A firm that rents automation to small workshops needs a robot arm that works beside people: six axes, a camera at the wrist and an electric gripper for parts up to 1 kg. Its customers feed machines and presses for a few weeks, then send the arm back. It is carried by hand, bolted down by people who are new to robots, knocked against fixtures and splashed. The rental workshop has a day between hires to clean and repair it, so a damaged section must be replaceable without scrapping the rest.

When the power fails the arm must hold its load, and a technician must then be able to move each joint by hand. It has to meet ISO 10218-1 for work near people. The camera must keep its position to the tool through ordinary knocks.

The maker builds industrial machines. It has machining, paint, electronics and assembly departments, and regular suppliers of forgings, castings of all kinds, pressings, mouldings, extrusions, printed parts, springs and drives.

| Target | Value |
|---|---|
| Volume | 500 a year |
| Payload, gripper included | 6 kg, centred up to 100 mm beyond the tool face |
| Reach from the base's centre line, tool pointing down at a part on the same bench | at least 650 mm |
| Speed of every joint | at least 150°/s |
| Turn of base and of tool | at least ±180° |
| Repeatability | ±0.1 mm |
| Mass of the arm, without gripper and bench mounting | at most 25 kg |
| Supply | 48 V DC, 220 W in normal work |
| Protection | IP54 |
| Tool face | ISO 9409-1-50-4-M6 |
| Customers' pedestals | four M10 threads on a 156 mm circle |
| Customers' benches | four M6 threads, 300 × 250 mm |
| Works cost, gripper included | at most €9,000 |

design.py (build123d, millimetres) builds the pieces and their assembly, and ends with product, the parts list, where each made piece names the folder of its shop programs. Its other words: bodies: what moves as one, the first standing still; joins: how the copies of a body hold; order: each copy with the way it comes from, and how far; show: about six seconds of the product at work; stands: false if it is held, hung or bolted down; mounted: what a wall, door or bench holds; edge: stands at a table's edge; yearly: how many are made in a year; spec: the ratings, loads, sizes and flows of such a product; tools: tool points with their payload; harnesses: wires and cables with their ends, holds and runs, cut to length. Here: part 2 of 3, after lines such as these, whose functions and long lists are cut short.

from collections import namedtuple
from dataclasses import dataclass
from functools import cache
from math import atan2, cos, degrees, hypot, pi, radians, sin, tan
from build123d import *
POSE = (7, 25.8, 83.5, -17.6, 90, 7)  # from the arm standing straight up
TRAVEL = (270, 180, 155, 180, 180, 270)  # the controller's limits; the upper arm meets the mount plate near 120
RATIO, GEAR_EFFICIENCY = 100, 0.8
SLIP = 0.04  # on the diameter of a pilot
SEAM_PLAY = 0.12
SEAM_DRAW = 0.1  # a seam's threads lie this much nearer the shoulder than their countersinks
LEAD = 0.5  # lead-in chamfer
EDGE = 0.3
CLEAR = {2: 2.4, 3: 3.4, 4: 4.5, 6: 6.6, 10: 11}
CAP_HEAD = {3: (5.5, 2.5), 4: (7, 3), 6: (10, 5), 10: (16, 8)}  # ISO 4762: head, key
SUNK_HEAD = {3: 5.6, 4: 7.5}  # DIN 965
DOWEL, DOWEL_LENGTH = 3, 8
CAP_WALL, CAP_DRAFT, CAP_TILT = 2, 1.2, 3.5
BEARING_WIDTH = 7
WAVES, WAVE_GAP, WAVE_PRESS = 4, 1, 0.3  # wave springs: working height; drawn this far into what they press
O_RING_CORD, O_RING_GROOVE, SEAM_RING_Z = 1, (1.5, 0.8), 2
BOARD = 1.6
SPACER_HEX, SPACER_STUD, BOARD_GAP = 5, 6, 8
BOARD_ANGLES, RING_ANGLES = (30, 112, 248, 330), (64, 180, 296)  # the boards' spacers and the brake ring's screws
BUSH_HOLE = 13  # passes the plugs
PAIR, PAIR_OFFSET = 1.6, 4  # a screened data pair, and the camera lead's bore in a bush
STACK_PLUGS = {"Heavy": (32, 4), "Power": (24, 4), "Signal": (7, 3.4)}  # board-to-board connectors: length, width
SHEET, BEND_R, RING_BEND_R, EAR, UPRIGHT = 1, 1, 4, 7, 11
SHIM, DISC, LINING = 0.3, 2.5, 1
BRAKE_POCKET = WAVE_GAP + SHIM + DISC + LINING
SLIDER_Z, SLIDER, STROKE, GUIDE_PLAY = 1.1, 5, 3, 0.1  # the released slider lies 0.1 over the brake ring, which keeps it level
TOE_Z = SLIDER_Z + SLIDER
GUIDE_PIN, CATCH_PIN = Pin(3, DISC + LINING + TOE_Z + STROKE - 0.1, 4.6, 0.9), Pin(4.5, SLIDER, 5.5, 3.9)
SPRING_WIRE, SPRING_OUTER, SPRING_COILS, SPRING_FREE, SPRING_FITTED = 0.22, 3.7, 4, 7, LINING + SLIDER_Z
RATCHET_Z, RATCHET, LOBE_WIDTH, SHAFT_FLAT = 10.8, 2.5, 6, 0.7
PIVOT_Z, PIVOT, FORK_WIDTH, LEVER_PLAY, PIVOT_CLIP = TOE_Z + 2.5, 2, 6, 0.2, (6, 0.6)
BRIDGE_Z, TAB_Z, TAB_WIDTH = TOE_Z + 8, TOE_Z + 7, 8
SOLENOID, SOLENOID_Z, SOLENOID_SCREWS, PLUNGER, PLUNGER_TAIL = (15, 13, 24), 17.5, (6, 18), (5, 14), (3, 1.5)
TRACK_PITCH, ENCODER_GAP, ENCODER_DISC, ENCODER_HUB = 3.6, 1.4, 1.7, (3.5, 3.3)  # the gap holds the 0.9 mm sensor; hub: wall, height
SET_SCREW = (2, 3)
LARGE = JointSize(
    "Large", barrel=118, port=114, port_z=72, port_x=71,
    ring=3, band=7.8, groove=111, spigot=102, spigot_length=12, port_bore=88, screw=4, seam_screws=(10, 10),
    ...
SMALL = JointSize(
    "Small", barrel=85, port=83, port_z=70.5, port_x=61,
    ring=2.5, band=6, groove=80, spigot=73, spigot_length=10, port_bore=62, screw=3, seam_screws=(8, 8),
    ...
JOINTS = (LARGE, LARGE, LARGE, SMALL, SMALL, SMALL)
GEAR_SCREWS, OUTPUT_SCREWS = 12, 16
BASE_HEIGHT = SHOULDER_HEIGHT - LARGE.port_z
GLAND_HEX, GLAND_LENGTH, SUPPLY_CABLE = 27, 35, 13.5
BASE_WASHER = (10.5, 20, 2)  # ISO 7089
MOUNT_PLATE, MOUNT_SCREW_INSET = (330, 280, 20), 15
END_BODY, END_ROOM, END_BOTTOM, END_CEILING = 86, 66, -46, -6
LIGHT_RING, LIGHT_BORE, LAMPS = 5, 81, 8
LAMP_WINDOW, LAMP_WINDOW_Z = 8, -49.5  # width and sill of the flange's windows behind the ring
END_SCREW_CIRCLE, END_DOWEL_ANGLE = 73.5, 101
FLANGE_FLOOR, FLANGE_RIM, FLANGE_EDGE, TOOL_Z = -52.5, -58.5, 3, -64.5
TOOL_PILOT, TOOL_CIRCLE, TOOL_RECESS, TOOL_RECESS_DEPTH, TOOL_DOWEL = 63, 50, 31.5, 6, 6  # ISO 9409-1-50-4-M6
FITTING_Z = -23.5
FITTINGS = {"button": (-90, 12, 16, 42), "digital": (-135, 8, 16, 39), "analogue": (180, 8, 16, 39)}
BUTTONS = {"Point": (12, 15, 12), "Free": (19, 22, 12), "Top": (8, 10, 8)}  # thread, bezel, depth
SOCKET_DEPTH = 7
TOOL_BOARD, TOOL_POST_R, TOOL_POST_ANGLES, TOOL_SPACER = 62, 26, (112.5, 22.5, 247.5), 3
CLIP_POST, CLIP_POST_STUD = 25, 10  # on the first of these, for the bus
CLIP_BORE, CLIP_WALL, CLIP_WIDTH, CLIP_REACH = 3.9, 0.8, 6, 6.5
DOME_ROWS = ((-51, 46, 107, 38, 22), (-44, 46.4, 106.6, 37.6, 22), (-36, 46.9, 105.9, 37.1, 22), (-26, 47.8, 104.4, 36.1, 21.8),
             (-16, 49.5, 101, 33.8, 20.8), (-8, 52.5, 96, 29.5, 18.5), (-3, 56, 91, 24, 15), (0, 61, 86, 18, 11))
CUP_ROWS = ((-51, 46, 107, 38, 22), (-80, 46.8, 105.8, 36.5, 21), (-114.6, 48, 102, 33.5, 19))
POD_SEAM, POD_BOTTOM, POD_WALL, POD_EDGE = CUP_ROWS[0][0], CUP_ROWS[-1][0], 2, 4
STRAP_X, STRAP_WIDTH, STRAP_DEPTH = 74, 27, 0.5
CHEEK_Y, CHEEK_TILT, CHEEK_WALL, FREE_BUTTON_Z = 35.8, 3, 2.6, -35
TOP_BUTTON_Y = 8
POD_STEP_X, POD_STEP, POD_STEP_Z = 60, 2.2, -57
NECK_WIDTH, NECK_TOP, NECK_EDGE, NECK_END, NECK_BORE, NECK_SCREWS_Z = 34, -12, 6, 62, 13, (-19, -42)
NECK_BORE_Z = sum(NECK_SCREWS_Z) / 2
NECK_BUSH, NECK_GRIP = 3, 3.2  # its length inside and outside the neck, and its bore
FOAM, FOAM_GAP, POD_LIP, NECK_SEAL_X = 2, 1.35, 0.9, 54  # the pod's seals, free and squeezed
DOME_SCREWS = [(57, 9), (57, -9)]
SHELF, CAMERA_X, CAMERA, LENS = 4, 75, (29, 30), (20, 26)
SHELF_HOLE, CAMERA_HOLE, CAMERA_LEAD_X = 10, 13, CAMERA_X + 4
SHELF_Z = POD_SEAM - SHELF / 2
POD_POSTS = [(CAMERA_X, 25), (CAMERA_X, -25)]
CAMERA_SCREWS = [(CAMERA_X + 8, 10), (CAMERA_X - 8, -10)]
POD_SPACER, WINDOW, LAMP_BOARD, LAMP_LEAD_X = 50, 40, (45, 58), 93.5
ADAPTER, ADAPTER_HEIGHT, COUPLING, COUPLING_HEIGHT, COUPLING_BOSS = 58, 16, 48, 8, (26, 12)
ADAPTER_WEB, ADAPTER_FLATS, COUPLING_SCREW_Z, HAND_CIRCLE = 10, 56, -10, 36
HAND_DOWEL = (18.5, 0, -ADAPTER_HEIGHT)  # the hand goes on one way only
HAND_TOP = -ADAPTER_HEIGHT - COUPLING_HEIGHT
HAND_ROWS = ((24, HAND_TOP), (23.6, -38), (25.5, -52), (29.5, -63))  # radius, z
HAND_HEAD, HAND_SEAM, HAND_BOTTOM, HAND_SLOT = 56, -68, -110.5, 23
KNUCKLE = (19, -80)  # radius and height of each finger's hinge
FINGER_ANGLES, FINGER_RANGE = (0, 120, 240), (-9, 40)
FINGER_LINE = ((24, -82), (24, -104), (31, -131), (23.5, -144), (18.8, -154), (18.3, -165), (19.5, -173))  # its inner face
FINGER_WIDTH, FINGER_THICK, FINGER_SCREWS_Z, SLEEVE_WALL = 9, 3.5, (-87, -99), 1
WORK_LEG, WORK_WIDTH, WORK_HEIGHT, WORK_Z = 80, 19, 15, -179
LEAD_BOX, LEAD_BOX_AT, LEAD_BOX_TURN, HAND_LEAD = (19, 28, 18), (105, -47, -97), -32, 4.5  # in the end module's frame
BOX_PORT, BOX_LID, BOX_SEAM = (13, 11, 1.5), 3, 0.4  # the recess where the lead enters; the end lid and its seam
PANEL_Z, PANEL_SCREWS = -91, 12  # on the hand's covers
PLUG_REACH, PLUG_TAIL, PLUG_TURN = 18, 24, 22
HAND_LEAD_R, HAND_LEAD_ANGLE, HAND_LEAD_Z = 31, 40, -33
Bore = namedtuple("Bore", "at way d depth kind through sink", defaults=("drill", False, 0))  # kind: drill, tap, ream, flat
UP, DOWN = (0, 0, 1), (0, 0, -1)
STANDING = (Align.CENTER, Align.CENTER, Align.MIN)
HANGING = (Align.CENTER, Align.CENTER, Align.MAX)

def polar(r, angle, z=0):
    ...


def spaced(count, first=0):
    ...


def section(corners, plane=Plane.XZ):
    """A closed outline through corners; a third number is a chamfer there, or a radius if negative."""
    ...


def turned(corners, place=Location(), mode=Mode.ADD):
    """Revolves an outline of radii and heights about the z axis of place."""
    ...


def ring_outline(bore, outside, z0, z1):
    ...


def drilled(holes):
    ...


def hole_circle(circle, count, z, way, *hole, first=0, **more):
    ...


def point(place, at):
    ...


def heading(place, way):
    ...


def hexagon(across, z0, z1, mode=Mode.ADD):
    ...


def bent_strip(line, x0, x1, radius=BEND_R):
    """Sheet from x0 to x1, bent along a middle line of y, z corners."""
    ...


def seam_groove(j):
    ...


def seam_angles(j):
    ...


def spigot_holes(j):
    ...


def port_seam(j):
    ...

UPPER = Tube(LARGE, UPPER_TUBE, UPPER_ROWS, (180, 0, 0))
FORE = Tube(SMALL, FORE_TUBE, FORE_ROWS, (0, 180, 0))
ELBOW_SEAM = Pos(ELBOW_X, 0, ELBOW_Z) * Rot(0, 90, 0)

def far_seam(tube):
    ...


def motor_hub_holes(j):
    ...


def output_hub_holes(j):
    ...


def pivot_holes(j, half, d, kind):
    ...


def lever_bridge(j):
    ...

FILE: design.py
def lever_arm_outline(j):
    """An arm of the lever, in x and z: the pivot's eye, and the toe that presses the slider."""
    (x0, x1), bend, toe, half = lever_bridge(j), BEND_R + SHEET, SLIDER_Z + SLIDER, TAB_WIDTH / 2
    return [(x0, BRIDGE_Z - bend), (x0, PIVOT_Z - 3, -1), (x1, PIVOT_Z - 3), (x1 + 4, toe + 1.5), (-half, toe + 1.5), (-1, toe), (0, toe),
            (half, toe + 1.5), (half, TAB_Z - bend), (x1 + 2, TAB_Z - bend), (x1, BRIDGE_Z - bend)]


def lever_holes(j):
    return pivot_holes(j, j.arm_y + SHEET, PIVOT + 0.1, "drill")


def make_brake_lever(j):
    y, bend = j.arm_y + SHEET / 2, BEND_R + SHEET
    with BuildPart() as lever:
        for side in (1, -1):
            extrude(section(lever_arm_outline(j), Plane.XZ.offset(side * y)), SHEET / 2, both=True)
        bent_strip([(-y, BRIDGE_Z - bend - 1), (-y, BRIDGE_Z - SHEET / 2), (y, BRIDGE_Z - SHEET / 2), (y, BRIDGE_Z - bend - 1)],
                   *lever_bridge(j))
        bent_strip([(y, TAB_Z - bend - 1), (y, TAB_Z - SHEET / 2), (j.tab_y, TAB_Z - SHEET / 2)], -TAB_WIDTH / 2, TAB_WIDTH / 2)
        drilled(lever_holes(j))
    return lever.part


def solenoid_holes():
    return [Bore((0, SOLENOID[1] / 2, z), (0, -1, 0), 2, 3, "flat") for z in SOLENOID_SCREWS]


def make_solenoid():
    core, tail, top = PLUNGER[0] / 2 + 0.05, PLUNGER_TAIL[0] / 2 + 0.05, 3 + PLUNGER[1] + STROKE
    with BuildPart() as solenoid:
        Box(*SOLENOID, align=STANDING)
        turned([(0, 0), (1.05, 0), (1.05, 3), (core, 3), (core, top), (tail, top), (tail, SOLENOID[2]), (0, SOLENOID[2])],
               mode=Mode.SUBTRACT)
        drilled(solenoid_holes())
    return solenoid.part


def make_plunger():
    core, tail = PLUNGER[0] / 2, PLUNGER_TAIL[0] / 2
    tip, top, end = TAB_Z - SOLENOID_Z, 3 + PLUNGER[1], SOLENOID[2] + PLUNGER_TAIL[1]
    with BuildPart() as plunger:
        turned([(0, tip), (1, tip, -0.9), (1, 3), (core, 3), (core, top), (tail, top), (tail, end, -0.5), (0, end)])
    return plunger.part


# ================================================================ boards
def board_plan(j, bore, wire_notch, motor_notch):
    """A round board with a centre hole and notches for solenoid, arm wires, motor leads and the cap's posts."""
    notches = [(90, j.solenoid_y - SOLENOID[1] / 2 - 0.7, SOLENOID[0] + 3)]
    if wire_notch:
        notches += [(0, j.bush_x - 8, 17)]
    if motor_notch:
        notches += [(-90, -j.lead_y - 3.5, 13)]
    with BuildSketch() as plan:
        Circle(j.board_r)
        Circle(bore / 2, mode=Mode.SUBTRACT)
        for angle, start, width in notches:
            with Locations(Rot(0, 0, angle) * Pos(start + 20, 0)):
                RectangleRounded(40, width, 1.5, mode=Mode.SUBTRACT)
        with Locations(*[Rot(0, 0, angle) * Pos(j.posts[0] + 5, 0) for angle in j.post_angles]):
            SlotCenterToCenter(10, SPACER_HEX + 2, mode=Mode.SUBTRACT)
        with Locations(*j.spacer_points):
            Circle(1.6, mode=Mode.SUBTRACT)
    return plan.sketch


def make_encoder_board(j):
    with BuildPart() as board:
        extrude(board_plan(j, j.tube[0] + 3, True, True), BOARD)
    return board.part


def make_power_board(j):
    with BuildPart() as board:
        extrude(board_plan(j, BUSH_HOLE, False, True), BOARD)
        with Locations((j.bush_x, 0)):
            Hole(BUSH_HOLE / 2)
    return board.part


def make_control_board(j):
    with BuildPart() as board:
        extrude(board_plan(j, j.tube[0] + 3, True, False), BOARD)
    return board.part


def make_tool_board():
    with BuildPart() as board:
        Cylinder(TOOL_BOARD / 2, BOARD, align=STANDING)
        with Locations(*[polar(TOOL_POST_R, a) for a in TOOL_POST_ANGLES]):
            Hole(1.6)
    return board.part


def make_lamp_board():
    with BuildPart() as board:
        with BuildSketch():
            RectangleRounded(*LAMP_BOARD, 16)
            Circle(LENS[0] / 2 + 1, mode=Mode.SUBTRACT)
            with Locations(*[(0, y) for _, y in POD_POSTS]):
                Circle(1.6, mode=Mode.SUBTRACT)
        extrude(amount=BOARD)
    return board.part


def make_stack_header(kind):
    length, width = STACK_PLUGS[kind]
    with BuildPart() as header:
        Box(length, width, 3, align=STANDING)
        Box(length - 1.5, width - 1.6, BOARD_GAP - 1.5, align=STANDING)
    return header.part


def make_stack_socket(kind):
    length, width = STACK_PLUGS[kind]
    with BuildPart() as socket:
        with Locations((0, 0, BOARD_GAP)):
            Box(length, width, BOARD_GAP - 3.4, align=HANGING)
        Box(length - 1.4, width - 1.5, BOARD_GAP - 1, align=STANDING, mode=Mode.SUBTRACT)
    return socket.part


def make_cable_bush(j):
    r, hole = j.grip / 2, BUSH_HOLE / 2
    with BuildPart() as bush:
        turned([(r, -1, LEAD), (hole + 0.6, -1, LEAD), (hole + 0.6, 0), (hole + 0.05, 0), (hole + 0.05, BOARD), (hole + 1, BOARD),
                (hole + 1, BOARD + 1), (r, BOARD + 1, LEAD)])
        with Locations((PAIR_OFFSET, 0)):
            Hole(PAIR / 2)
    return bush.part


# ================================================================ end module
def fitting_place(name):
    angle, _, _, seat = FITTINGS[name]
    return Rot(0, 0, angle) * Pos(seat, 0, FITTING_Z) * Rot(0, 90, 0)


def end_body_outline():
    spigot, bore = (SMALL.spigot - SEAM_PLAY) / 2, SMALL.port_bore / 2
    return [(END_ROOM / 2, END_BOTTOM, LEAD), (END_BODY / 2, END_BOTTOM), (END_BODY / 2, 0, LEAD), (spigot, 0),
            (spigot, SMALL.spigot_length, LEAD),
            (bore, SMALL.spigot_length), (bore, END_CEILING), (END_ROOM / 2, END_CEILING)]


def end_body_holes():
    wall = (END_BODY - END_ROOM) / 2 + 1
    holes = spigot_holes(SMALL) + hole_circle(END_SCREW_CIRCLE, LAMPS, END_BOTTOM, UP, 3, 8.5, "tap", first=22.5)
    holes += [Bore(polar(END_SCREW_CIRCLE / 2, END_DOWEL_ANGLE, END_BOTTOM), UP, DOWEL, DOWEL_LENGTH / 2, "ream")]
    holes += [Bore((END_BODY / 2, 0, z), (-1, 0, 0), 4, wall, "tap", True) for z in NECK_SCREWS_Z]
    holes += [Bore((END_BODY / 2, 0, NECK_BORE_Z), (-1, 0, 0), NECK_BORE, wall, through=True)]
    for angle, thread, face, seat in FITTINGS.values():
        holes += [Bore(polar(END_BODY / 2, angle, FITTING_Z), polar(-1, angle), face, END_BODY / 2 - seat, "flat"),
                  Bore(polar(seat, angle, FITTING_Z), polar(-1, angle), thread, seat - END_ROOM / 2 + 2, "tap", True)]
    return holes


def make_end_body():
    with BuildPart() as body:
        turned(end_body_outline())
        turned(seam_groove(SMALL), mode=Mode.SUBTRACT)
        drilled(end_body_holes())
    return body.part


def light_ring_outline():
    low, top = END_BOTTOM - LIGHT_RING, END_BOTTOM - 0.2  # the flange clamps metal on metal
    return [(LIGHT_BORE / 2 + 0.1, low), (END_BODY / 2, low), (END_BODY / 2 - 0.1, top), (LIGHT_BORE / 2 + 0.2, top)]


def make_light_ring():
    with BuildPart() as ring:
        turned(light_ring_outline())
    return ring.part


def tool_flange_outline():
    ledge, pilot, recess = END_BOTTOM - LIGHT_RING, (END_ROOM - SLIP) / 2, TOOL_Z + TOOL_RECESS_DEPTH
    return [(0, recess), (TOOL_RECESS / 2, recess), (TOOL_RECESS / 2, TOOL_Z, LEAD), (TOOL_PILOT / 2, TOOL_Z, LEAD),
            (TOOL_PILOT / 2, FLANGE_RIM),
            (END_BODY / 2, FLANGE_RIM, -FLANGE_EDGE), (END_BODY / 2, ledge), (LIGHT_BORE / 2, ledge), (LIGHT_BORE / 2, END_BOTTOM, EDGE),
            (pilot, END_BOTTOM), (pilot, END_BOTTOM + 2, EDGE), (END_ROOM / 2 - 1.3, END_BOTTOM + 2),
            (END_ROOM / 2 - 1.3, FLANGE_FLOOR), (0, FLANGE_FLOOR)]


def tool_flange_holes():
    holes = hole_circle(TOOL_CIRCLE, 4, TOOL_Z, UP, 6, 7.5, "tap", first=45)
    holes += [Bore(polar(END_SCREW_CIRCLE / 2, END_DOWEL_ANGLE, END_BOTTOM), DOWN, DOWEL + 0.1, DOWEL_LENGTH / 2 + 0.5)]
    holes += [Bore(polar(TOOL_CIRCLE / 2, 180, TOOL_Z), UP, TOOL_DOWEL, 6, "ream")]
    holes += hole_circle(END_SCREW_CIRCLE, LAMPS, FLANGE_RIM, UP, 6, 3.2, "flat", first=22.5)
    holes += hole_circle(END_SCREW_CIRCLE, LAMPS, FLANGE_RIM, UP, CLEAR[3], END_BOTTOM - FLANGE_RIM, first=22.5, through=True)
    return holes + [Bore(polar(TOOL_POST_R, a, FLANGE_FLOOR), DOWN, 3, 6.5, "tap") for a in TOOL_POST_ANGLES]


def make_tool_flange():
    with BuildPart() as flange:
        turned(tool_flange_outline())
        with BuildSketch(Plane.XY.offset(LAMP_WINDOW_Z)):  # the lamps shine into the light ring through these
            with PolarLocations(END_SCREW_CIRCLE / 2, LAMPS):
                Rectangle(END_BODY - END_ROOM, LAMP_WINDOW)
        extrude(amount=2 * LIGHT_RING, mode=Mode.SUBTRACT)
        drilled(tool_flange_holes())
    return flange.part


# ================================================================ camera pod
def pod_section(row, inset=0, z=None):
    level, x0, x1, half, corner = row
    with BuildSketch(Plane.XY.offset(level if z is None else z)) as outline:
        with Locations(((x0 + x1) / 2, 0)):
            RectangleRounded(x1 - x0 - 2 * inset, 2 * (half - inset), corner - inset)
    return outline.sketch


def dome_body(inset=0):
    """Toward the crown an inset turns from sideways to downward."""
    with BuildPart() as body:
        lean = [radians(75 * (1 - row[0] / POD_SEAM) ** 3) for row in DOME_ROWS[:-1]]
        lower = [pod_section(row, inset * cos(a), row[0] - inset * sin(a)) for row, a in zip(DOME_ROWS, lean)]
        loft(lower + [pod_section(DOME_ROWS[-1], inset / 4, -inset)])
    return body.part


def cheek(side):
    """The flat on each side of the dome; +z points outward."""
    return Pos(STRAP_X, side * CHEEK_Y, FREE_BUTTON_Z) * Rot(-side * (90 - CHEEK_TILT), 0, 0)


def dome_outside():
    with BuildPart() as outside:
        add(dome_body())
        with BuildPart(mode=Mode.SUBTRACT):  # the sunken strap that carries the buttons
            with BuildSketch(Plane.XZ):
                with Locations((STRAP_X, FREE_BUTTON_Z)):
                    Circle(STRAP_WIDTH / 2)
                    Trapezoid(STRAP_WIDTH + 2, 40, 88.5, rotation=180, align=(Align.CENTER, Align.MAX))
            extrude(amount=50, both=True)
            with BuildPart(mode=Mode.SUBTRACT):
                add(dome_body(STRAP_DEPTH))
                for side in (1, -1):
                    split(bisect_by=Plane(cheek(side)), keep=Keep.BOTTOM)
        with Locations(*[(*p, NECK_TOP + POD_WALL) for p in DOME_SCREWS]):
            Cone(2.2, 2.5, 12, align=STANDING, mode=Mode.SUBTRACT)
    return outside.part


def dome_inside():
    wall = POD_WALL + STRAP_DEPTH
    with BuildPart() as inside:
        add(dome_body(wall))
        for side in (1, -1):
            split(bisect_by=Plane(cheek(side)).offset(-CHEEK_WALL), keep=Keep.BOTTOM)
        with Locations(*[(*p, NECK_TOP) for p in DOME_SCREWS]):
            Cone(3.7, 4, 12, align=STANDING, mode=Mode.SUBTRACT)
            Cylinder(CLEAR[2] / 2, POD_WALL, align=STANDING)
        with BuildSketch(Plane.YZ.offset(NECK_SEAL_X)):  # the gate that slips over the neck's seal
            with Locations((0, POD_SEAM)):
                gate = Trapezoid(NECK_WIDTH + 2 * FOAM_GAP + 0.4, NECK_TOP + FOAM_GAP - POD_SEAM, 89.45, align=(Align.CENTER, Align.MIN))
            fillet(gate.vertices().group_by(Axis.Y)[-1], NECK_EDGE + FOAM_GAP)
        extrude(amount=END_BODY / 2 - NECK_SEAL_X)
        with Locations(*[(STRAP_X, side * TOP_BUTTON_Y, -STRAP_DEPTH) for side in (1, -1)]):
            Cylinder(4.1, POD_WALL + 0.5, align=HANGING)
    return inside.part


def free_button_hole(reach=1):
    with BuildPart() as hole:
        turned([(0, -CHEEK_WALL - 1), (9.6, -CHEEK_WALL - 1), (9.6 + (reach + CHEEK_WALL + 1) / 40, reach), (0, reach)],
               cheek(-1) * Rot(CHEEK_TILT, 0, 0))
        split(bisect_by=Plane(cheek(-1)).offset(-CHEEK_WALL))
    return hole.part


def make_pod_dome():
    with BuildPart() as dome:
        add(dome_outside())
        add([dome_inside(), free_button_hole()], mode=Mode.SUBTRACT)
    return dome.part


def cup_body(inset=0, floor=0):
    with BuildPart() as body:
        loft([pod_section(row, inset) for row in CUP_ROWS[:-1]] + [pod_section(CUP_ROWS[-1], inset, POD_BOTTOM + floor)])
        fillet(body.faces().sort_by(Axis.Z)[0].edges(), POD_EDGE - max(floor, 0))
    return body.part


def cup_step(wall=0):
    """What the step on the side toward the tool takes away."""
    x, z = POD_STEP_X + wall, POD_STEP_Z + wall
    with BuildPart() as step:
        extrude(section([(0, z), (x, z, -2), (x + 1.5, POD_BOTTOM - 1), (0, POD_BOTTOM - 1)]), 50, both=True)
        add(cup_body(POD_STEP + wall, -POD_EDGE - 2), mode=Mode.SUBTRACT)
    return step.part


def cup_outside():
    with BuildPart() as outside:
        add(cup_body())
        add(cup_step(), mode=Mode.SUBTRACT)
        with Locations((CAMERA_X, 0, POD_BOTTOM)):
            Cylinder(WINDOW / 2 + 0.2, 1, align=STANDING, mode=Mode.SUBTRACT)
    return outside.part


def cup_inside():
    with BuildPart() as inside:
        add(cup_body(POD_WALL + STRAP_DEPTH, POD_WALL))
        add(cup_step(POD_WALL), mode=Mode.SUBTRACT)
        with Locations((CAMERA_X, 0, POD_BOTTOM + 1)):
            Cylinder(WINDOW / 2 - 2.5, POD_WALL, align=STANDING)
        with Locations(*[(*p, POD_BOTTOM) for p in POD_POSTS]):
            Cylinder(CLEAR[3] / 2, POD_WALL + 1, align=STANDING)
        with Locations((END_BODY / 2, 0, POD_SEAM)):  # a notch for the neck
            Box(NECK_END - END_BODY / 2, NECK_WIDTH + 2 * FOAM_GAP, SHELF / 2 + FOAM_GAP, align=(Align.MIN, Align.CENTER, Align.MAX))
        extrude(pod_section(CUP_ROWS[0], POD_LIP), -FOAM_GAP)  # a rebate for the gasket
    return inside.part


def make_pod_cup():
    with BuildPart() as cup:
        add(cup_outside())
        add(cup_inside(), mode=Mode.SUBTRACT)
    return cup.part


def make_pod_gasket():
    with BuildPart() as gasket:
        extrude(pod_section(CUP_ROWS[0], POD_LIP + 0.1, POD_SEAM - FOAM_GAP), FOAM)
        extrude(pod_section(CUP_ROWS[0], POD_WALL + STRAP_DEPTH, POD_SEAM - FOAM_GAP), FOAM, mode=Mode.SUBTRACT)
        Box(2 * NECK_END, NECK_WIDTH + 2 * FOAM, -POD_BOTTOM, align=HANGING, mode=Mode.SUBTRACT)
    return gasket.part


def make_neck_seal():
    """Foam tape round the neck, trimmed flush with the shells."""
    with BuildPart() as seal:
        for grow, mode in ((FOAM, Mode.ADD), (0, Mode.SUBTRACT)):
            half, low, top = NECK_WIDTH / 2 + grow, SHELF_Z - grow, NECK_TOP + grow
            corners = [(-half, low), (half, low), (half, top, -NECK_EDGE - grow), (-half, top, -NECK_EDGE - grow)]
            extrude(section(corners, Plane.YZ.offset(NECK_SEAL_X)), NECK_SEAL_X - DOME_ROWS[0][1] - LEAD, dir=(-1, 0, 0), mode=mode)
        back = [(x + LEAD, z) for z, x, *_ in DOME_ROWS]
        extrude(section([(0, POD_SEAM), *back, (0, 0)]), NECK_WIDTH, both=True, mode=Mode.SUBTRACT)
    return seal.part


def pod_frame_holes():
    return ([Bore((NECK_END, 0, z), (-1, 0, 0), d, NECK_END - END_BODY / 2 + 1, through=True)
             for z, d in ((NECK_SCREWS_Z[0], CLEAR[4]), (NECK_SCREWS_Z[1], CLEAR[4]), (NECK_BORE_Z, NECK_BORE))]
            + [Bore((*p, NECK_TOP), DOWN, 2, 5, "tap") for p in DOME_SCREWS]
            + [Bore((*p, SHELF_Z), UP, 3, SHELF, "tap", True) for p in POD_POSTS]
            + [Bore((*p, SHELF_Z), UP, CLEAR[3], SHELF, through=True) for p in CAMERA_SCREWS]
            + [Bore((x, 0, SHELF_Z), UP, d, SHELF, through=True) for x, d in ((CAMERA_LEAD_X, CAMERA_HOLE), (LAMP_LEAD_X, SHELF_HOLE))])


def make_pod_frame():
    """The neck between end module and pod, with the shelf that carries the camera and locates both shells."""
    with BuildPart() as frame:
        with BuildSketch(Plane.XY.offset(SHELF_Z)):
            Rectangle(NECK_END, NECK_WIDTH, align=(Align.MIN, Align.CENTER))
        extrude(amount=NECK_TOP - SHELF_Z)
        fillet(frame.edges().filter_by(Axis.X).group_by(Axis.Z)[-1], NECK_EDGE)
        extrude(section(shelf_outline(), Plane.XY.offset(SHELF_Z)), SHELF, dir=UP)
        Cylinder(END_BODY / 2, -SHELF_Z, align=HANGING, mode=Mode.SUBTRACT)
        drilled(pod_frame_holes())
    return frame.part


def shelf_outline():
    x0, x1, half = END_ROOM / 2, CUP_ROWS[0][2] - 3, CHEEK_Y - CHEEK_WALL + 0.4
    side = [(x0, NECK_WIDTH / 2), (NECK_END + 6, NECK_WIDTH / 2, -5.5), (NECK_END + 6, half, -2), (x1, half, -20)]
    return [(x, -y, *corner) for x, y, *corner in side] + side[::-1]


def make_shelf_bush():
    r = SHELF_HOLE / 2
    with BuildPart() as bush:
        turned([(r - 1, 0.2 - SHELF, -0.4), (r + 0.1, 0.2 - SHELF, EDGE), (r + 0.1, 0), (r + 1, 0), (r + 1, 1), (r - 1, 1, -0.8)])
    return bush.part


def make_neck_bush():
    r, bore = NECK_BORE / 2, NECK_GRIP / 2
    with BuildPart() as bush:
        turned([(bore, -NECK_BUSH, LEAD), (r + 0.1, -NECK_BUSH, LEAD), (r + 0.1, 0), (r + 1, 0), (r + 1, NECK_BUSH, LEAD),
                (bore, NECK_BUSH, LEAD)])
        with Locations((-PAIR_OFFSET, 0)):
            Hole(PAIR / 2)
    return bush.part


def camera_holes():
    return [Bore((x - CAMERA_X, y, 0), DOWN, 3, 5, "flat") for x, y in CAMERA_SCREWS]


def make_camera():
    with BuildPart() as camera:
        Box(CAMERA[0], CAMERA[0], CAMERA[1], align=HANGING)
        fillet(camera.edges().filter_by(Axis.Z), 2)
        Cylinder(LENS[0] / 2, CAMERA[1] + LENS[1], align=HANGING)
        drilled(camera_holes())
    return camera.part


def make_window():
    with BuildPart() as window:
        Cylinder(WINDOW / 2, 1, align=STANDING)
    return window.part


def make_button(kind):
    thread, bezel, depth = BUTTONS[kind]
    with BuildPart() as button:
        turned([(0, -depth), (thread / 2, -depth, EDGE), (thread / 2, 0), (bezel / 2, 0), (bezel / 2, 1.5, 0.8), (thread / 2 - 1, 1.5),
                (thread / 2 - 1, 1), (thread / 2 - 1.4, 1), (thread / 2 - 1.4, 2.2, -0.6), (0, 2.2)])
    return button.part


def make_panel_nut(kind):
    thread, across, _ = BUTTONS[kind]
    with BuildPart() as nut:
        hexagon(across, -2, 0)
        Hole(thread / 2)
    return nut.part


def make_tool_socket():
    with BuildPart() as socket:
        hexagon(11, 0, 3)
        Cylinder(4, SOCKET_DEPTH, align=HANGING)
        turned(ring_outline(0, 6.5, -4, 3), mode=Mode.SUBTRACT)
    return socket.part


def make_socket_cap():
    with BuildPart() as cap:
        turned([(0, -1), (3.25, -1, EDGE), (3.25, 3), (4.8, 3), (4.8, 5, LEAD), (0, 5)])
        hexagon(10, 3, 4.4)
        with Locations((0, 0, 5)):
            Box(7, 1, 2, mode=Mode.SUBTRACT)
    return cap.part


def make_tool_plug():
    with BuildPart() as plug:
        turned([(0, -3), (3.25, -3, EDGE), (3.25, 3), (4.8, 3), (4.8, 12), (5.3, 12), (5.3, PLUG_REACH + 5.5, -2), (0, PLUG_REACH + 5.5)])
        turned([(0, 0), (4.8, 0), (4.8, PLUG_TAIL - 6), (3.6, PLUG_TAIL), (0, PLUG_TAIL)], Pos(0, 0, PLUG_REACH) * Rot(0, 90, 0))
    return plug.part


def make_gland():
    bore = SUPPLY_CABLE / 2
    with BuildPart() as gland:
        turned([(0, -12), (10, -12, LEAD), (10, 0), (11.5, 0), (11.5, 10), (13.4, 10), (13.4, GLAND_LENGTH, -5), (0, GLAND_LENGTH)])
        hexagon(GLAND_HEX, 0, 5)
        hexagon(GLAND_HEX, 10, GLAND_LENGTH - 8)
        with BuildSketch(Plane.XY.offset(10)):  # grip ribs on the dome nut's corners
            with PolarLocations(GLAND_HEX / 2 + 1.1, 6):
                Circle(1.2)
        extrude(amount=GLAND_LENGTH - 18)
        Hole(bore)
    return gland.part


# ================================================================ hand
def adapter_outline():
    pilot, bore = (TOOL_RECESS - SLIP) / 2, COUPLING_BOSS[0] / 2
    return [(bore, -ADAPTER_HEIGHT, LEAD), (ADAPTER / 2, -ADAPTER_HEIGHT, LEAD), (ADAPTER / 2, 0, EDGE),
            (pilot, 0), (pilot, 4, LEAD), (bore, 4)]


def adapter_holes():
    holes = hole_circle(TOOL_CIRCLE, 4, -ADAPTER_HEIGHT, UP, 12, ADAPTER_HEIGHT - ADAPTER_WEB, "flat", first=45)
    holes += hole_circle(TOOL_CIRCLE, 4, -ADAPTER_WEB, UP, CLEAR[6], ADAPTER_WEB, first=45, through=True)
    holes += [Bore(polar(TOOL_CIRCLE / 2, 180), DOWN, TOOL_DOWEL, 7, "ream"), Bore(HAND_DOWEL, UP, DOWEL + 0.1, DOWEL_LENGTH / 2 + 0.5)]
    return holes + [Bore(polar(ADAPTER_FLATS / 2, a, COUPLING_SCREW_Z), polar(-1, a), CLEAR[4], 17, through=True) for a in (90, 270)]


def make_hand_adapter():
    with BuildPart() as adapter:
        turned(adapter_outline())
        drilled(adapter_holes())
        with BuildSketch():  # the screw holes open outward, and two flats seat the side screws
            with PolarLocations(TOOL_CIRCLE / 2, 4, 45):
                Rectangle(10, CLEAR[6] - 0.6, align=(Align.MIN, Align.CENTER))
            with PolarLocations(ADAPTER_FLATS / 2, 2, 90):
                Rectangle(2, ADAPTER / 2, align=(Align.MIN, Align.CENTER))
        extrude(amount=-ADAPTER_HEIGHT, mode=Mode.SUBTRACT)
    return adapter.part


def coupling_outline():
    boss, top = (COUPLING_BOSS[0] - SLIP) / 2, COUPLING_BOSS[1] - ADAPTER_HEIGHT
    return [(6, HAND_TOP), (COUPLING / 2, HAND_TOP, LEAD), (COUPLING / 2, -ADAPTER_HEIGHT, LEAD), (boss, -ADAPTER_HEIGHT),
            (boss, top, LEAD), (6, top)]


def coupling_holes():
    holes = hole_circle(HAND_CIRCLE, 4, -ADAPTER_HEIGHT, DOWN, 6, 3.5, "flat", first=45)
    holes += hole_circle(HAND_CIRCLE, 4, -ADAPTER_HEIGHT, DOWN, CLEAR[3], COUPLING_HEIGHT, first=45, through=True)
    holes += [Bore(HAND_DOWEL, DOWN, DOWEL, DOWEL_LENGTH / 2, "ream")]
    return holes + [Bore(polar(COUPLING_BOSS[0] / 2, a, COUPLING_SCREW_Z), polar(-1, a), 4, 7.5, "tap", True) for a in (90, 270)]


def make_hand_coupling():
    with BuildPart() as coupling:
        turned(coupling_outline())
        drilled(coupling_holes())
    return coupling.part


def hand_holes():
    return hole_circle(HAND_CIRCLE, 4, HAND_TOP, DOWN, 3, 7, "flat", first=45)


def make_hand_case():
    flare = HAND_ROWS[-1][0]
    with BuildPart() as case:
        with BuildSketch(Plane.XZ):
            with BuildLine():
                Spline(*HAND_ROWS)
                Polyline(HAND_ROWS[-1], (flare, HAND_SEAM + 2), (HAND_HEAD / 2 + 0.5, HAND_SEAM), (HAND_HEAD / 2, HAND_SEAM),
                         (HAND_HEAD / 2 - 0.5, HAND_BOTTOM + 3.5), (HAND_HEAD / 2 - 2, HAND_BOTTOM + 3.5), (HAND_HEAD / 2 - 2, HAND_SEAM),
                         (0, HAND_SEAM), (0, HAND_TOP), HAND_ROWS[0])
            make_face()
        revolve(axis=Axis.Z)
        with BuildSketch(Plane.XY.offset(HAND_SEAM)):
            with PolarLocations(HAND_HEAD / 2, len(FINGER_ANGLES)):
                Rectangle(14, HAND_SLOT)
        extrude(amount=HAND_BOTTOM, mode=Mode.SUBTRACT)
        for angle in FINGER_ANGLES:  # a sunken panel on each cover, with two screw heads
            panel = Plane(Rot(0, 0, angle + 60) * Pos(HAND_HEAD / 2 - 1.2, 0, PANEL_Z) * Rot(0, 90, 0))
            with BuildSketch(panel):
                SlotOverall(23, 8)
            extrude(amount=2, mode=Mode.SUBTRACT)
            with BuildSketch(panel):
                with GridLocations(PANEL_SCREWS, 0, 2, 1):
                    Circle(2.2)
                    RegularPolygon(1, 6, mode=Mode.SUBTRACT)
            extrude(amount=0.8)
        turned([(0, 20), (6, 20), (6, HAND_LEAD_R, -2), (0, HAND_LEAD_R)],
               Rot(0, 0, HAND_LEAD_ANGLE) * Pos(0, 0, HAND_LEAD_Z) * Rot(0, 90, 0))
        drilled(hand_holes())
    return case.part


def make_hand_head():
    with BuildPart() as head:
        turned([(0, HAND_SEAM), (HAND_HEAD / 2 - 2, HAND_SEAM), (HAND_HEAD / 2 - 2, HAND_BOTTOM + 3.5),
                (HAND_HEAD / 2 - 0.3, HAND_BOTTOM + 3.5),
                (HAND_HEAD / 2 - 0.3, HAND_BOTTOM, -2), (0, HAND_BOTTOM)])
        for angle in FINGER_ANGLES:
            with Locations(Rot(0, 0, angle) * Pos(KNUCKLE[0], 0, KNUCKLE[1])):
                with Locations((0, 0, 8)):
                    Box(22, FINGER_WIDTH + 0.6, 40, align=HANGING, mode=Mode.SUBTRACT)
                Cylinder(2, FINGER_WIDTH + 1, rotation=(90, 0, 0))
    return head.part


def knuckle_holes():
    return [Bore((FINGER_LINE[0][0], 0, z), (-1, 0, 0), 3, 6, "flat") for z in FINGER_SCREWS_Z]


def make_knuckle():
    (r, z), face = KNUCKLE, FINGER_LINE[0][0]
    with BuildPart() as knuckle:
        extrude(section([(r - 5, z + 5, -4), (r - 3, FINGER_LINE[1][1]), (face, FINGER_LINE[1][1]), (face, z + 5, -4)]),
                FINGER_WIDTH / 2 + 0.25, both=True)
        with Locations((r, 0, z)):
            Cylinder(2.03, 2 * FINGER_WIDTH, rotation=(90, 0, 0), mode=Mode.SUBTRACT)
        drilled(knuckle_holes())
    return knuckle.part


def finger_outline(line, grow=0):
    inner = [(r - grow, z) for r, z in line]
    outer = [(r + FINGER_THICK + grow, z) for r, z in line[::-1]]
    return [corner if k in (0, len(line) - 1) else (*corner, -5) for side in (inner, outer) for k, corner in enumerate(side)]


def finger_holes():
    return [Bore((FINGER_LINE[0][0], 0, z), (1, 0, 0), CLEAR[3], FINGER_THICK, through=True) for z in FINGER_SCREWS_Z]


@cache
def make_finger():
    with BuildPart() as finger:
        extrude(section(finger_outline(FINGER_LINE)), FINGER_WIDTH / 2, both=True)
        drilled(finger_holes())
    return finger.part


def make_fingertip():
    r, z = FINGER_LINE[-1]
    with BuildPart() as sleeve:
        extrude(section(finger_outline([*FINGER_LINE[3:-1], (r + 0.2, z - 1.5)], SLEEVE_WALL)), FINGER_WIDTH / 2 + SLEEVE_WALL, both=True)
        fillet(sleeve.edges().group_by(Axis.Z)[0].filter_by(Axis.X), 2.5)
        add(make_finger(), mode=Mode.SUBTRACT)
    return sleeve.part


def make_workpiece():
    grip = min(r for r, _ in FINGER_LINE) - SLEEVE_WALL + 0.3  # the soft tips give a little
    back = grip * sin(radians(120)) + (FINGER_WIDTH / 2 + SLEEVE_WALL) * cos(radians(120))
    x, y = grip - WORK_WIDTH, back - WORK_WIDTH
    across, along = cos(radians(240)), sin(radians(240))
    with BuildPart() as work:
        extrude(section([(grip, back), (grip - WORK_LEG, back), (grip - WORK_LEG, y), ((grip - y * along) / across, y),
                         (x, (grip - x * across) / along),
                         (x, back - WORK_LEG), (grip, back - WORK_LEG)], Plane.XY), WORK_HEIGHT, dir=UP)
        drilled([Bore((grip - WORK_LEG + step, y, WORK_HEIGHT / 2), (0, 1, 0), 7, WORK_WIDTH, through=True) for step in (13, 28)])
    return work.part


def make_lead_box():
    with BuildPart() as box:
        Box(*LEAD_BOX)
        fillet(box.edges(), 1)
        front = Plane.XZ.offset(LEAD_BOX[1] / 2)
        with BuildSketch(front):
            RectangleRounded(*BOX_PORT[:2], 1)
        extrude(amount=-BOX_PORT[2], mode=Mode.SUBTRACT)
        with BuildSketch(front.offset(-BOX_LID)):
            Rectangle(LEAD_BOX[0], LEAD_BOX[2])
            RectangleRounded(LEAD_BOX[0] - 2 * BOX_SEAM, LEAD_BOX[2] - 2 * BOX_SEAM, 1, mode=Mode.SUBTRACT)
        extrude(amount=-BOX_SEAM, mode=Mode.SUBTRACT)
    return box.part


# ================================================================ standard parts
def make_cap_screw(d, length):
    head, key = CAP_HEAD[d]
    with BuildPart() as screw:
        turned([(0, -length), (d / 2, -length, 0.12 * min(d, 5)), (d / 2, 0), (head / 2, 0), (head / 2, d, d / 10), (0, d)])
        hexagon(key, 0.45 * d, d, Mode.SUBTRACT)
    return screw.part


def make_button_screw(length):
    """ISO 7380 M3."""
    with BuildPart() as screw:
        turned([(0, -length), (1.5, -length, 0.36), (1.5, 0), (2.85, 0), (2.85, 0.25), (2.6, 0.66), (1.5, 1.65), (0, 1.65)])
        hexagon(2, 0.6, 1.65, Mode.SUBTRACT)
    return screw.part


def make_pan_screw(length):
    """ISO 7045 M2."""
    with BuildPart() as screw:
        turned([(0, -length), (1, -length, 0.24), (1, 0), (2, 0), (2, 1.6, 0.8), (0, 1.6)])
        with BuildSketch(Plane.XY.offset(0.7)):
            Rectangle(2, 0.5)
            Rectangle(0.5, 2)
        extrude(amount=1, mode=Mode.SUBTRACT)
    return screw.part


def make_sunk_screw(d, length):
    head = SUNK_HEAD[d] / 2
    with BuildPart() as screw:
        turned([(0, -length), (d / 2, -length, 0.12 * d), (d / 2, d / 2 - head), (head, 0), (0, 0)])
        hexagon(d / 2 + 0.5, -0.4 * d, 0, Mode.SUBTRACT)
    return screw.part


def make_set_screw():
    d, length = SET_SCREW
    with BuildPart() as screw:
        turned([(0, -length), (d / 2, -length, 0.24), (d / 2, 0), (0, 0)])
        hexagon(0.9, -1.2, 0, Mode.SUBTRACT)
    return screw.part


def make_dowel(d, length):
    r = (d + 0.012) / 2  # m6
    with BuildPart() as dowel:
        turned([(0, 0), (r, 0, d / 10), (r, length, d / 10), (0, length)])
    return dowel.part


def make_base_washer():
    with BuildPart() as washer:
        turned(ring_outline(*BASE_WASHER[:2], 0, BASE_WASHER[2]))
    return washer.part


def make_spacer(length, male=SPACER_STUD):
    with BuildPart() as spacer:
        hexagon(SPACER_HEX, 0, length)
        turned([(0, -male), (1.5, -male, EDGE), (1.5, 0), (0, 0)])
        turned(ring_outline(0, 3, length - SPACER_STUD, length), mode=Mode.SUBTRACT)
    return spacer.part


def make_cable_clip():
    with BuildPart() as clip:
        with BuildSketch(Plane.XZ):
            with Locations((-CLIP_REACH, 0)):
                Rectangle(CLIP_REACH + CLIP_WIDTH / 2, 2 * CLIP_WALL, align=Align.MIN)
            with Locations((-CLIP_REACH, CLIP_BORE / 2 + CLIP_WALL)):
                Circle(CLIP_BORE / 2 + CLIP_WALL)
                Circle(CLIP_BORE / 2, mode=Mode.SUBTRACT)
        extrude(amount=CLIP_WIDTH / 2, both=True)
        Hole(1.6)
    return clip.part


def make_board_sleeve():
    with BuildPart() as sleeve:
        turned(ring_outline(3.2, 6, 0, TOOL_SPACER))
    return sleeve.part

# ================================================================ the chain of links, in the pose
def chain():
    """The frames of the six housings, of their output flanges, and of the two arm tubes."""
    q1, q2, q3, q4, q5, q6 = POSE
    f1 = FOOT * Pos(0, 0, BASE_HEIGHT)
    h1 = f1 * Rot(0, 0, q1 - 90)
    f2 = h1 * port_seam(LARGE)
    h2 = f2 * Rot(0, 0, 180 - q2)
    upper = h2 * port_seam(LARGE)
    h3 = upper * far_seam(UPPER) * port_seam(LARGE).inverse()
    f3 = h3 * Rot(0, 0, 180 - q3)
    fore = f3 * ELBOW_SEAM
    h4 = fore * far_seam(FORE) * port_seam(SMALL).inverse()
    f4 = h4 * Rot(0, 0, 180 + q4)
    h5 = f4 * port_seam(SMALL).inverse()
    f5 = h5 * Rot(0, 0, q5)
    h6 = f5 * port_seam(SMALL).inverse()
    f6 = h6 * Rot(0, 0, 180 - q6)
    return (h1, h2, h3, h4, h5, h6), (f1, f2, f3, f4, f5, f6), upper, fore


FOOT = Pos(0, 0, MOUNT_PLATE[2])
HOUSINGS, FLANGES, UPPER_PLACE, FORE_PLACE = chain()
END = FLANGES[5]
TOOL = END * Pos(0, 0, TOOL_Z)
AXES = ("base axis", "shoulder", "elbow", "wrist pitch", "wrist yaw", "tool roll")
LINKS = ("base", "turret", "upper arm", "forearm", "pitch link", "yaw link", "end module")
HOUSING_LINK, FLANGE_LINK = (1, 2, 2, 3, 4, 5), (0, 1, 3, 4, 5, 6)

PLACES, BODIES, JOINS, ORDER, BUSHING, CLOSING = {}, {link: [] for link in LINKS}, [], [], [], []
MOTION = {"joints": [], "couples": [], "followers": [], "stops": [], "springs": [], "drives": []}
MODULES = []


def fit(piece, place, body):
    """Places a copy on a body, and gives its name."""
    PLACES.setdefault(piece, []).append(place)
    BODIES.setdefault(body, []).append(f"{piece}-{len(PLACES[piece])}")
    return BODIES[body][-1]


def put(names, place=None, way=UP, travel=60):
    step = {"put": [names] if isinstance(names, str) else list(names)}
    return step if place is None else {**step, "from": heading(place, way), "travel": travel}


def group(name, *steps):
    ORDER.append({"group": name, "steps": list(steps)})
    return "@" + name


def around(place, circle, count, z, first=0, flip=0):
    return [place * Rot(0, 0, angle) * Pos(circle / 2, 0, z) * Rot(flip, 0, 0) for angle in spaced(count, first)]


def dress_spigot(j, seam, spigot, body):
    dowel = fit("Dowel 3x8", seam * Pos(j.dowel_r, 0, j.spigot_length - DOWEL_LENGTH / 2), body)
    JOINS.append([dowel, spigot, "press"])  # m6 in H7 is a light drive fit, as on all dowels
    ring = fit(f"{j.name} seam O-ring", seam * Pos(0, 0, SEAM_RING_Z), body)
    return [put(dowel, seam, UP, 20), {"put": [ring], "in_place": "opened"}]


def close_seam(j, seam, kind, socket, body):
    """The steps for a seam's screws; its band follows at the very end."""
    band = fit(f"{j.name} {kind} band", seam, body)
    JOINS.append([band, socket, "press"])  # stretched into its groove
    CLOSING.append({"put": [band], "in_place": "opened"})
    places = [seam * Rot(0, 0, a) * Pos(j.groove / 2, 0, j.seam_z - SEAM_DRAW) * Rot(0, 90, 0) for a in seam_angles(j)]
    return [put(fit(f"{j.name} seam screw", place, body), place, UP, 18) for place in places]


def fit_brake(n, j, deck, case):
    """Brake pack and solenoid of one joint."""
    axis, size = AXES[n], j.name
    slip, slide, swing, core = f"{axis} brake disc", f"{axis} brake slider", f"{axis} brake lever", f"{axis} plunger"
    disc = fit(f"{size} brake disc", deck * Pos(0, 0, -LINING - DISC), slip)
    lining = fit(f"{size} brake lining", deck * Pos(0, 0, -LINING), case)
    ring, fork = fit(f"{size} brake ring", deck, case), fit(f"{size} pivot fork", deck, case)
    seats = around(deck, 2 * j.guide_r, 4, -LINING, 45)
    springs = [fit("Brake spring", seat, slip) for seat in seats]
    pins = [fit("Guide pin", p, slip) for p in around(deck, 2 * j.guide_r, 4, TOE_Z + STROKE - GUIDE_PIN.length, 45)]
    slider = fit(f"{size} brake slider", deck * Pos(0, 0, SLIDER_Z), slide)
    catches = [fit("Catch pin", p, slide) for p in around(deck, 2 * j.catch_r, 2, SLIDER_Z)]
    lever = fit(f"{size} brake lever", deck, swing)
    pivot = fit(f"{size} pivot pin", deck * Pos(j.pivot_x, j.pivot_length / 2, PIVOT_Z) * Rot(90, 0, 0), case)
    ends = [deck * Pos(j.pivot_x, side * (j.arm_y + SHEET + LEVER_PLAY), PIVOT_Z) * Rot(-side * 90, 0, 0) for side in (1, -1)]
    clips = [fit("Pivot clip", end, case) for end in ends]
    coil_place = deck * Pos(0, j.solenoid_y, SOLENOID_Z)
    coil, plunger = fit("Solenoid", coil_place, case), fit("Solenoid plunger", coil_place, core)
    screws = [fit("Screw M2x3", coil_place * Pos(0, SOLENOID[1] / 2 + SHEET, z) * Rot(-90, 0, 0), case) for z in SOLENOID_SCREWS]
    JOINS.extend([[fork, ring, "weld"], [lining, ring, "glue"], *([clip, pivot, "clamp"] for clip in clips),
                  *([catch, slider, "press"] for catch in catches), *([pin, disc, "press"] for pin in pins)])

    up, swing_range = heading(deck, UP), degrees(atan2(STROKE, -j.pivot_x))
    MOTION["joints"] += [
        {"name": core, "type": "slide", "on": case, "moves": core, "at": point(coil_place, (0, 0, 0)), "axis": up, "range": [0, STROKE]},
        {"name": swing, "type": "hinge", "on": case, "moves": swing, "at": point(deck, (j.pivot_x, 0, PIVOT_Z)),
         "axis": heading(deck, (0, -1, 0)),
         "range": [0, swing_range]},
        {"name": slip, "type": "hinge", "on": case, "moves": slip, "at": point(deck, (0, 0, -LINING - DISC)), "axis": up,
         "holds_by": [lining, disc]},
        {"name": slide, "type": "slide", "on": slip, "moves": slide, "at": point(deck, (0, 0, SLIDER_Z)), "axis": up, "range": [0, STROKE]}]
    MOTION["followers"] += [{"joint": swing, "between": [lever, plunger], "toward": 1},
                            {"joint": slide, "between": [slider, lever], "toward": 1}]
    MOTION["springs"] += [{"copy": spring, "from": [slip, point(seat, (0, 0, 0))], "to": [slide, point(seat, (0, 0, SPRING_FITTED))]}
                          for spring, seat in zip(springs, seats)]
    MOTION["drives"].append({"joint": core, "by": [coil, plunger], "rated": 4, "peak": 5, "speed": 100})
    pack = group(
        f"{axis} brake", put(disc), put(lining, deck), put(group(f"{axis} brake ring", put(ring), put(fork, deck)), deck),
        put(springs, deck),
        put(group(f"{axis} slider", put(slider), put(catches, deck)), deck), put(pins, deck), put(lever, deck),
        put(pivot, deck, (0, -1, 0), 80), *(put(clip, end, UP, 10) for clip, end in zip(clips, ends)),
        put([coil, plunger], deck), put(screws, deck, (0, 1, 0), 20))
    return pack, coil


def bush_place(n, side):
    """Wires come up through the power board at its hub and near its rim."""
    j = JOINTS[n]
    return HOUSINGS[n] * Pos(0, 0, j.board_z(1)) * (Location() if side == "HUB" else Pos(j.bush_x, 0, 0) * Rot(0, 0, 180))


def lock_hub(home, holes, body):
    """The steps for an encoder ring's set screws."""
    sunk = ENCODER_HUB[0] + SLIP / 2 - SET_SCREW[1]
    places = [home * Plane(hole.at, z_dir=-Vector(hole.way)).location * Pos(0, 0, -sunk) for hole in holes]
    return [put(fit("Set screw", place, body), place, UP, 6) for place in places]


def fit_module(n):
    """One joint module, built aside: gear and motor from the output end, brake, encoders and boards from the rear."""
    j, home, out, axis = JOINTS[n], HOUSINGS[n], FLANGES[n], AXES[n]
    case, output, spin, size = LINKS[HOUSING_LINK[n]], LINKS[FLANGE_LINK[n]], f"{axis} rotor", j.name
    deck, far = home * Pos(0, 0, j.deck), j.port_z + j.cap_top
    housing, stator, plate = (fit(f"{size} {piece}", home, case) for piece in ("housing", "stator", "bearing plate"))
    flexspline, rigid_ring = fit(f"{size} flexspline", home, case), fit(f"{size} rigid ring", out, output)
    generator, shaft, rotor = (fit(f"{size} {piece}", home, spin) for piece in ("wave generator", "motor shaft", "rotor"))
    flange, tube = fit(f"{size} output flange", out, output), fit(f"{size} centre tube", out, output)
    front, rear = ([fit(f"{size} bearing inner", home * Pos(0, 0, z - BEARING_WIDTH), spin),
                    fit(f"{size} bearing outer", home * Pos(0, 0, z - BEARING_WIDTH), body)]
                   for z, body in ((j.gear_z, output), (j.sleeve_z, case)))
    washer = fit(f"{size} wave washer", out * Pos(0, 0, j.gear_z - BEARING_WIDTH - WAVE_GAP), output)
    snap_ring = fit(f"{size} snap ring", home * Pos(0, 0, j.snap_z), case)
    slip_spring = fit(f"{size} slip spring", deck * Pos(0, 0, -BRAKE_POCKET - WAVE_PRESS / 2), case)
    shim = fit(f"{size} brake shim", deck * Pos(0, 0, WAVE_GAP - BRAKE_POCKET), case)
    ring_screws = [fit("Screw M3x6", deck * Pos(*p, SHEET), case) for p in j.ear_points]
    flange_seal = fit(f"{size} flange O-ring", out * Pos(0, 0, j.gear_z - O_RING_GROOVE[1] / 2), output)
    plate_seal = fit(f"{size} plate O-ring", home * Pos(0, 0, j.plate_z + O_RING_GROOVE[1] / 2), case)
    output_seal = fit(f"{size} output seal", out * Pos(0, 0, j.seal_z), output)
    gear_screws = [fit(f"{size} gear screw", p, case) for p in around(home, j.gear[2], GEAR_SCREWS, j.race_z, 15, 180)]
    output_screws = [fit(f"{size} output screw", p, output) for p in around(out, j.spline[2], OUTPUT_SCREWS, j.socket, 22.5, 180)]
    ratchet = fit(f"{size} ratchet", deck * Pos(0, 0, RATCHET_Z), spin)
    motor_ring, output_ring = fit(f"{size} motor encoder ring", home, spin), fit(f"{size} output encoder ring", home, output)
    motor_locks, output_locks = lock_hub(home, motor_hub_holes(j), spin), lock_hub(home, output_hub_holes(j), output)
    levels = [home * Pos(0, 0, j.board_z(level)) for level in range(3)]
    encoder, power, control = (fit(f"{size} {kind} board", level, case) for kind, level in zip(("encoder", "power", "control"), levels))
    heights = [j.deck] + [j.board_z(level) + BOARD for level in range(3)]
    spacers = [[fit(f"Spacer {length}", home * Rot(0, 0, a) * Pos(j.posts[0], 0, z) * Rot(0, 0, 30), case) for a in BOARD_ANGLES]
               for length, z in zip((j.low_spacer, BOARD_GAP, BOARD_GAP), heights)]
    board_screws = [fit("Screw M3x6", home * Pos(*p, heights[-1]), case) for p in j.spacer_points]
    posts = [fit(f"{size} cap post", deck * Rot(0, 0, a) * Pos(j.posts[0], 0, 0) * Rot(0, 0, 30), case) for a in j.post_angles]
    plugs = {}
    for kind, plug, level in zip(("Signal", "Power"), ("Signal", j.power_stack), levels):
        x, y, turn = j.stack_places[kind]
        plugs[kind] = [fit(f"{plug} stack {half}", level * Pos(x, y, BOARD) * Rot(0, 0, turn), case) for half in ("header", "socket")]
    bushes = [fit(f"{size} cable bush", bush_place(n, side), case) for side in ("HUB", "RIM")]
    JOINS.extend([
        [stator, housing, "glue"], [rotor, shaft, "glue"], [shaft, generator, "press"], [tube, flange, "press"],
        [front[0], generator, "press"], [rear[0], generator, "press"], [rear[1], plate, "press"],
        [plugs["Signal"][0], encoder, "solder"], [plugs["Signal"][1], power, "solder"],
        [plugs["Power"][0], power, "solder"], [plugs["Power"][1], control, "solder"],
        *([bush, power, "press"] for bush in bushes)])  # split, laid round the wires and squeezed into the hole

    at, sense = point(home, (0, 0, j.port_z)), heading(home, AXIS_SENSE[n])
    MOTION["joints"] += [
        {"name": axis, "type": "hinge", "on": LINKS[n], "moves": LINKS[n + 1], "at": at, "axis": sense,
         "range": [-TRAVEL[n] - POSE[n], TRAVEL[n] - POSE[n]]},
        {"name": spin, "type": "hinge", "on": case, "moves": spin, "at": at, "axis": sense}]
    MOTION["couples"].append({"follows": spin, "drive": axis, "ratio": (RATIO + 1) * (1 if output == LINKS[n + 1] else -1),
                              "between": [generator, flexspline if case == LINKS[n + 1] else rigid_ring], "unit": True})
    MOTION["drives"].append({"joint": axis, "by": [stator, rotor], "rated": j.torques[0], "peak": j.torques[1],
                             "speed": j.speed, "brake": True})
    brake, coil = fit_brake(n, j, deck, case)

    gear = group(f"{axis} gear", put([rigid_ring, flexspline, generator]), put(front, home, DOWN), put(plate_seal, home),
                 put(group(f"{axis} bearing plate", put(plate), put(rear, home, DOWN), {"put": [snap_ring], "in_place": "opened"}), home),
                 put(group(f"{axis} motor shaft", put(shaft), put(rotor, home, DOWN)), home))
    boards = [group(f"{axis} encoder board", put(encoder), put(plugs["Signal"][0], home)),
              group(f"{axis} power board", put(power), put(plugs["Signal"][1], home, DOWN), put(plugs["Power"][0], home)),
              group(f"{axis} control board", put(control), put(plugs["Power"][1], home, DOWN))]
    hub = group(f"{axis} flange", put(flange), put(tube, home), put(washer, home), {"put": [output_seal], "in_place": "opened"})
    from_rear = lambda *steps: [put(names, home, UP, 80) for names in steps]
    module = group(  # stator and gear go into the housing warmed by 50 K, which opens its seats by 0.1
        f"{axis} module", put(housing), *dress_spigot(j, home * port_seam(j), housing, case), put(stator, home, DOWN, far),
        put(gear, home, DOWN, far),
        put(gear_screws, home, DOWN), put(flange_seal, home, DOWN), put(hub, home, DOWN, far),
        put(output_screws, home, DOWN), *from_rear(slip_spring, shim, brake, ring_screws, ratchet, motor_ring), *motor_locks,
        *from_rear(spacers[0], boards[0], spacers[1], output_ring), *output_locks,
        *from_rear(boards[1], spacers[2], boards[2], board_screws, posts))
    BUSHING.append(put(bushes, home, UP, 40))
    band, cap = fit(f"{size} cap band", home, case), fit(f"{size} cap", home, case)
    cap_screws = [fit("Sealing screw", home * Pos(*p, j.post_top + CAP_WALL), case) for p in j.post_points]
    CLOSING.extend([put(band, home, UP, 70), put(cap, home), put(cap_screws, home, UP, 20)])
    MODULES.append({"group": module, "flange": flange, "stator": stator, "solenoid": coil, "power": power, "control": control,
                    "bushes": bushes})


def fit_end_module():
    """End module and camera pod, built aside; and the steps that close them on the arm, once the leads are through."""
    link = LINKS[6]
    body, frame, dome, cup = (fit(piece, END, link) for piece in ("End body", "Pod frame", "Pod dome", "Pod cup"))
    steps = [put(body), *dress_spigot(SMALL, END, body, link)]
    for name, piece in (("button", "Point button"), ("digital", "Digital socket"), ("analogue", "Analogue socket")):
        steps.append(put(fit(piece, END * fitting_place(name), link), END * fitting_place(name), UP, 30))
    plug = fit("Socket cap", END * fitting_place("analogue"), link)
    neck_screws = [fit("Screw M4x25", END * Pos(NECK_END, 0, z) * Rot(0, 90, 0), link) for z in NECK_SCREWS_Z]
    bush = fit("Shelf bush", END * Pos(LAMP_LEAD_X, 0, SHELF_Z + SHELF), link)
    camera = fit("Camera", END * Pos(CAMERA_X, 0, SHELF_Z), link)
    camera_screws = [fit("Screw M3x8", END * Pos(*p, SHELF_Z + SHELF), link) for p in CAMERA_SCREWS]
    lamp_z = SHELF_Z - POD_SPACER
    posts, feet, cup_screws = ([fit(piece, END * Pos(*p, z) * Rot(180, 0, 0), link) for p in POD_POSTS] for piece, z in (
        (f"Spacer {POD_SPACER}", SHELF_Z), (f"Spacer {BOARD_GAP}", lamp_z - BOARD), ("Sealing screw", POD_BOTTOM)))
    lamp = fit("Lamp board", END * Pos(CAMERA_X, 0, lamp_z) * Rot(180, 0, 0), link)
    window = fit("Window", END * Pos(CAMERA_X, 0, POD_BOTTOM), link)
    gasket, tape = fit("Pod gasket", END, link), fit("Neck seal", END, link)
    dome_steps = [put(dome)]
    crown = [("Top", END * Pos(STRAP_X, side * TOP_BUTTON_Y, -STRAP_DEPTH), POD_WALL) for side in (1, -1)]
    for kind, place, wall in [("Free", END * cheek(-1), CHEEK_WALL), *crown]:
        dome_steps += [put(fit(f"{kind} button", place, link), place, UP, 30),
                       put(fit(f"{kind} button nut", place * Pos(0, 0, -wall), link), place, DOWN, 20)]
    JOINS.extend([[window, cup, "glue"], [gasket, cup, "glue"], [tape, frame, "glue"], [bush, frame, "press"],
                  [plug, "Analogue socket-1", "press"]])  # the cap screws into the socket's M8 thread
    module = group(
        "end module", *steps, put(plug, END * fitting_place("analogue"), UP, 20), put(frame, END, (1, 0, 0)),
        put(neck_screws, END, (1, 0, 0), 80), {"put": [tape], "in_place": "wound"},
        put(bush, END), put(camera, END, DOWN), put(camera_screws, END), put(posts, END, DOWN), put(lamp, END, DOWN), put(feet, END, DOWN),
        put(group("pod cup", put(cup), put(window, END, DOWN), put(gasket, END)), END, DOWN, 80), put(cup_screws, END, DOWN))
    dome_screws = [fit("Screw M2x6", END * Pos(*p, NECK_TOP + POD_WALL), link) for p in DOME_SCREWS]
    neck_bush = fit("Neck bush", NECK_PLACE, link)
    JOINS.append([neck_bush, frame, "press"])
    return module, [put(neck_bush, NECK_PLACE, UP, 10), put(group("pod dome", *dome_steps), END), put(dome_screws, END), *fit_tool_flange()]


def fit_tool_flange():
    link, low = LINKS[6], FLANGE_FLOOR + TOOL_SPACER
    flange, ring, board = fit("Tool flange", END, link), fit("Light ring", END, link), fit("Tool board", END * Pos(0, 0, low), link)
    sleeves = [fit("Board sleeve", END * Pos(polar(TOOL_POST_R, a, FLANGE_FLOOR)), link) for a in TOOL_POST_ANGLES]
    screws = [fit(piece, END * Pos(polar(TOOL_POST_R, a, low + BOARD)), link)
              for piece, a in zip((f"Spacer {CLIP_POST}", "Screw M3x10", "Screw M3x10"), TOOL_POST_ANGLES)]
    clip = [fit("Cable clip", CLIP_PLACE, link), fit("Screw M3x6", CLIP_PLACE * Pos(0, 0, 2 * CLIP_WALL), link)]
    lid = group("tool flange", put(flange), *(put(names, END) for names in (ring, sleeves, board, screws, *clip)))
    rim_screws = [fit("Screw M3x16", p, link) for p in around(END, END_SCREW_CIRCLE, LAMPS, FLANGE_RIM + 3.2, 22.5, 180)]
    dowel = fit("Dowel 3x8", END * Pos(polar(END_SCREW_CIRCLE / 2, END_DOWEL_ANGLE, END_BOTTOM - DOWEL_LENGTH / 2)), link)
    JOINS.extend([[ring, flange, "glue"], [dowel, "End body-1", "press"]])
    return [put(dowel, END, DOWN, 20), put(lid, END, DOWN), put(rim_screws, END, DOWN, 30)]
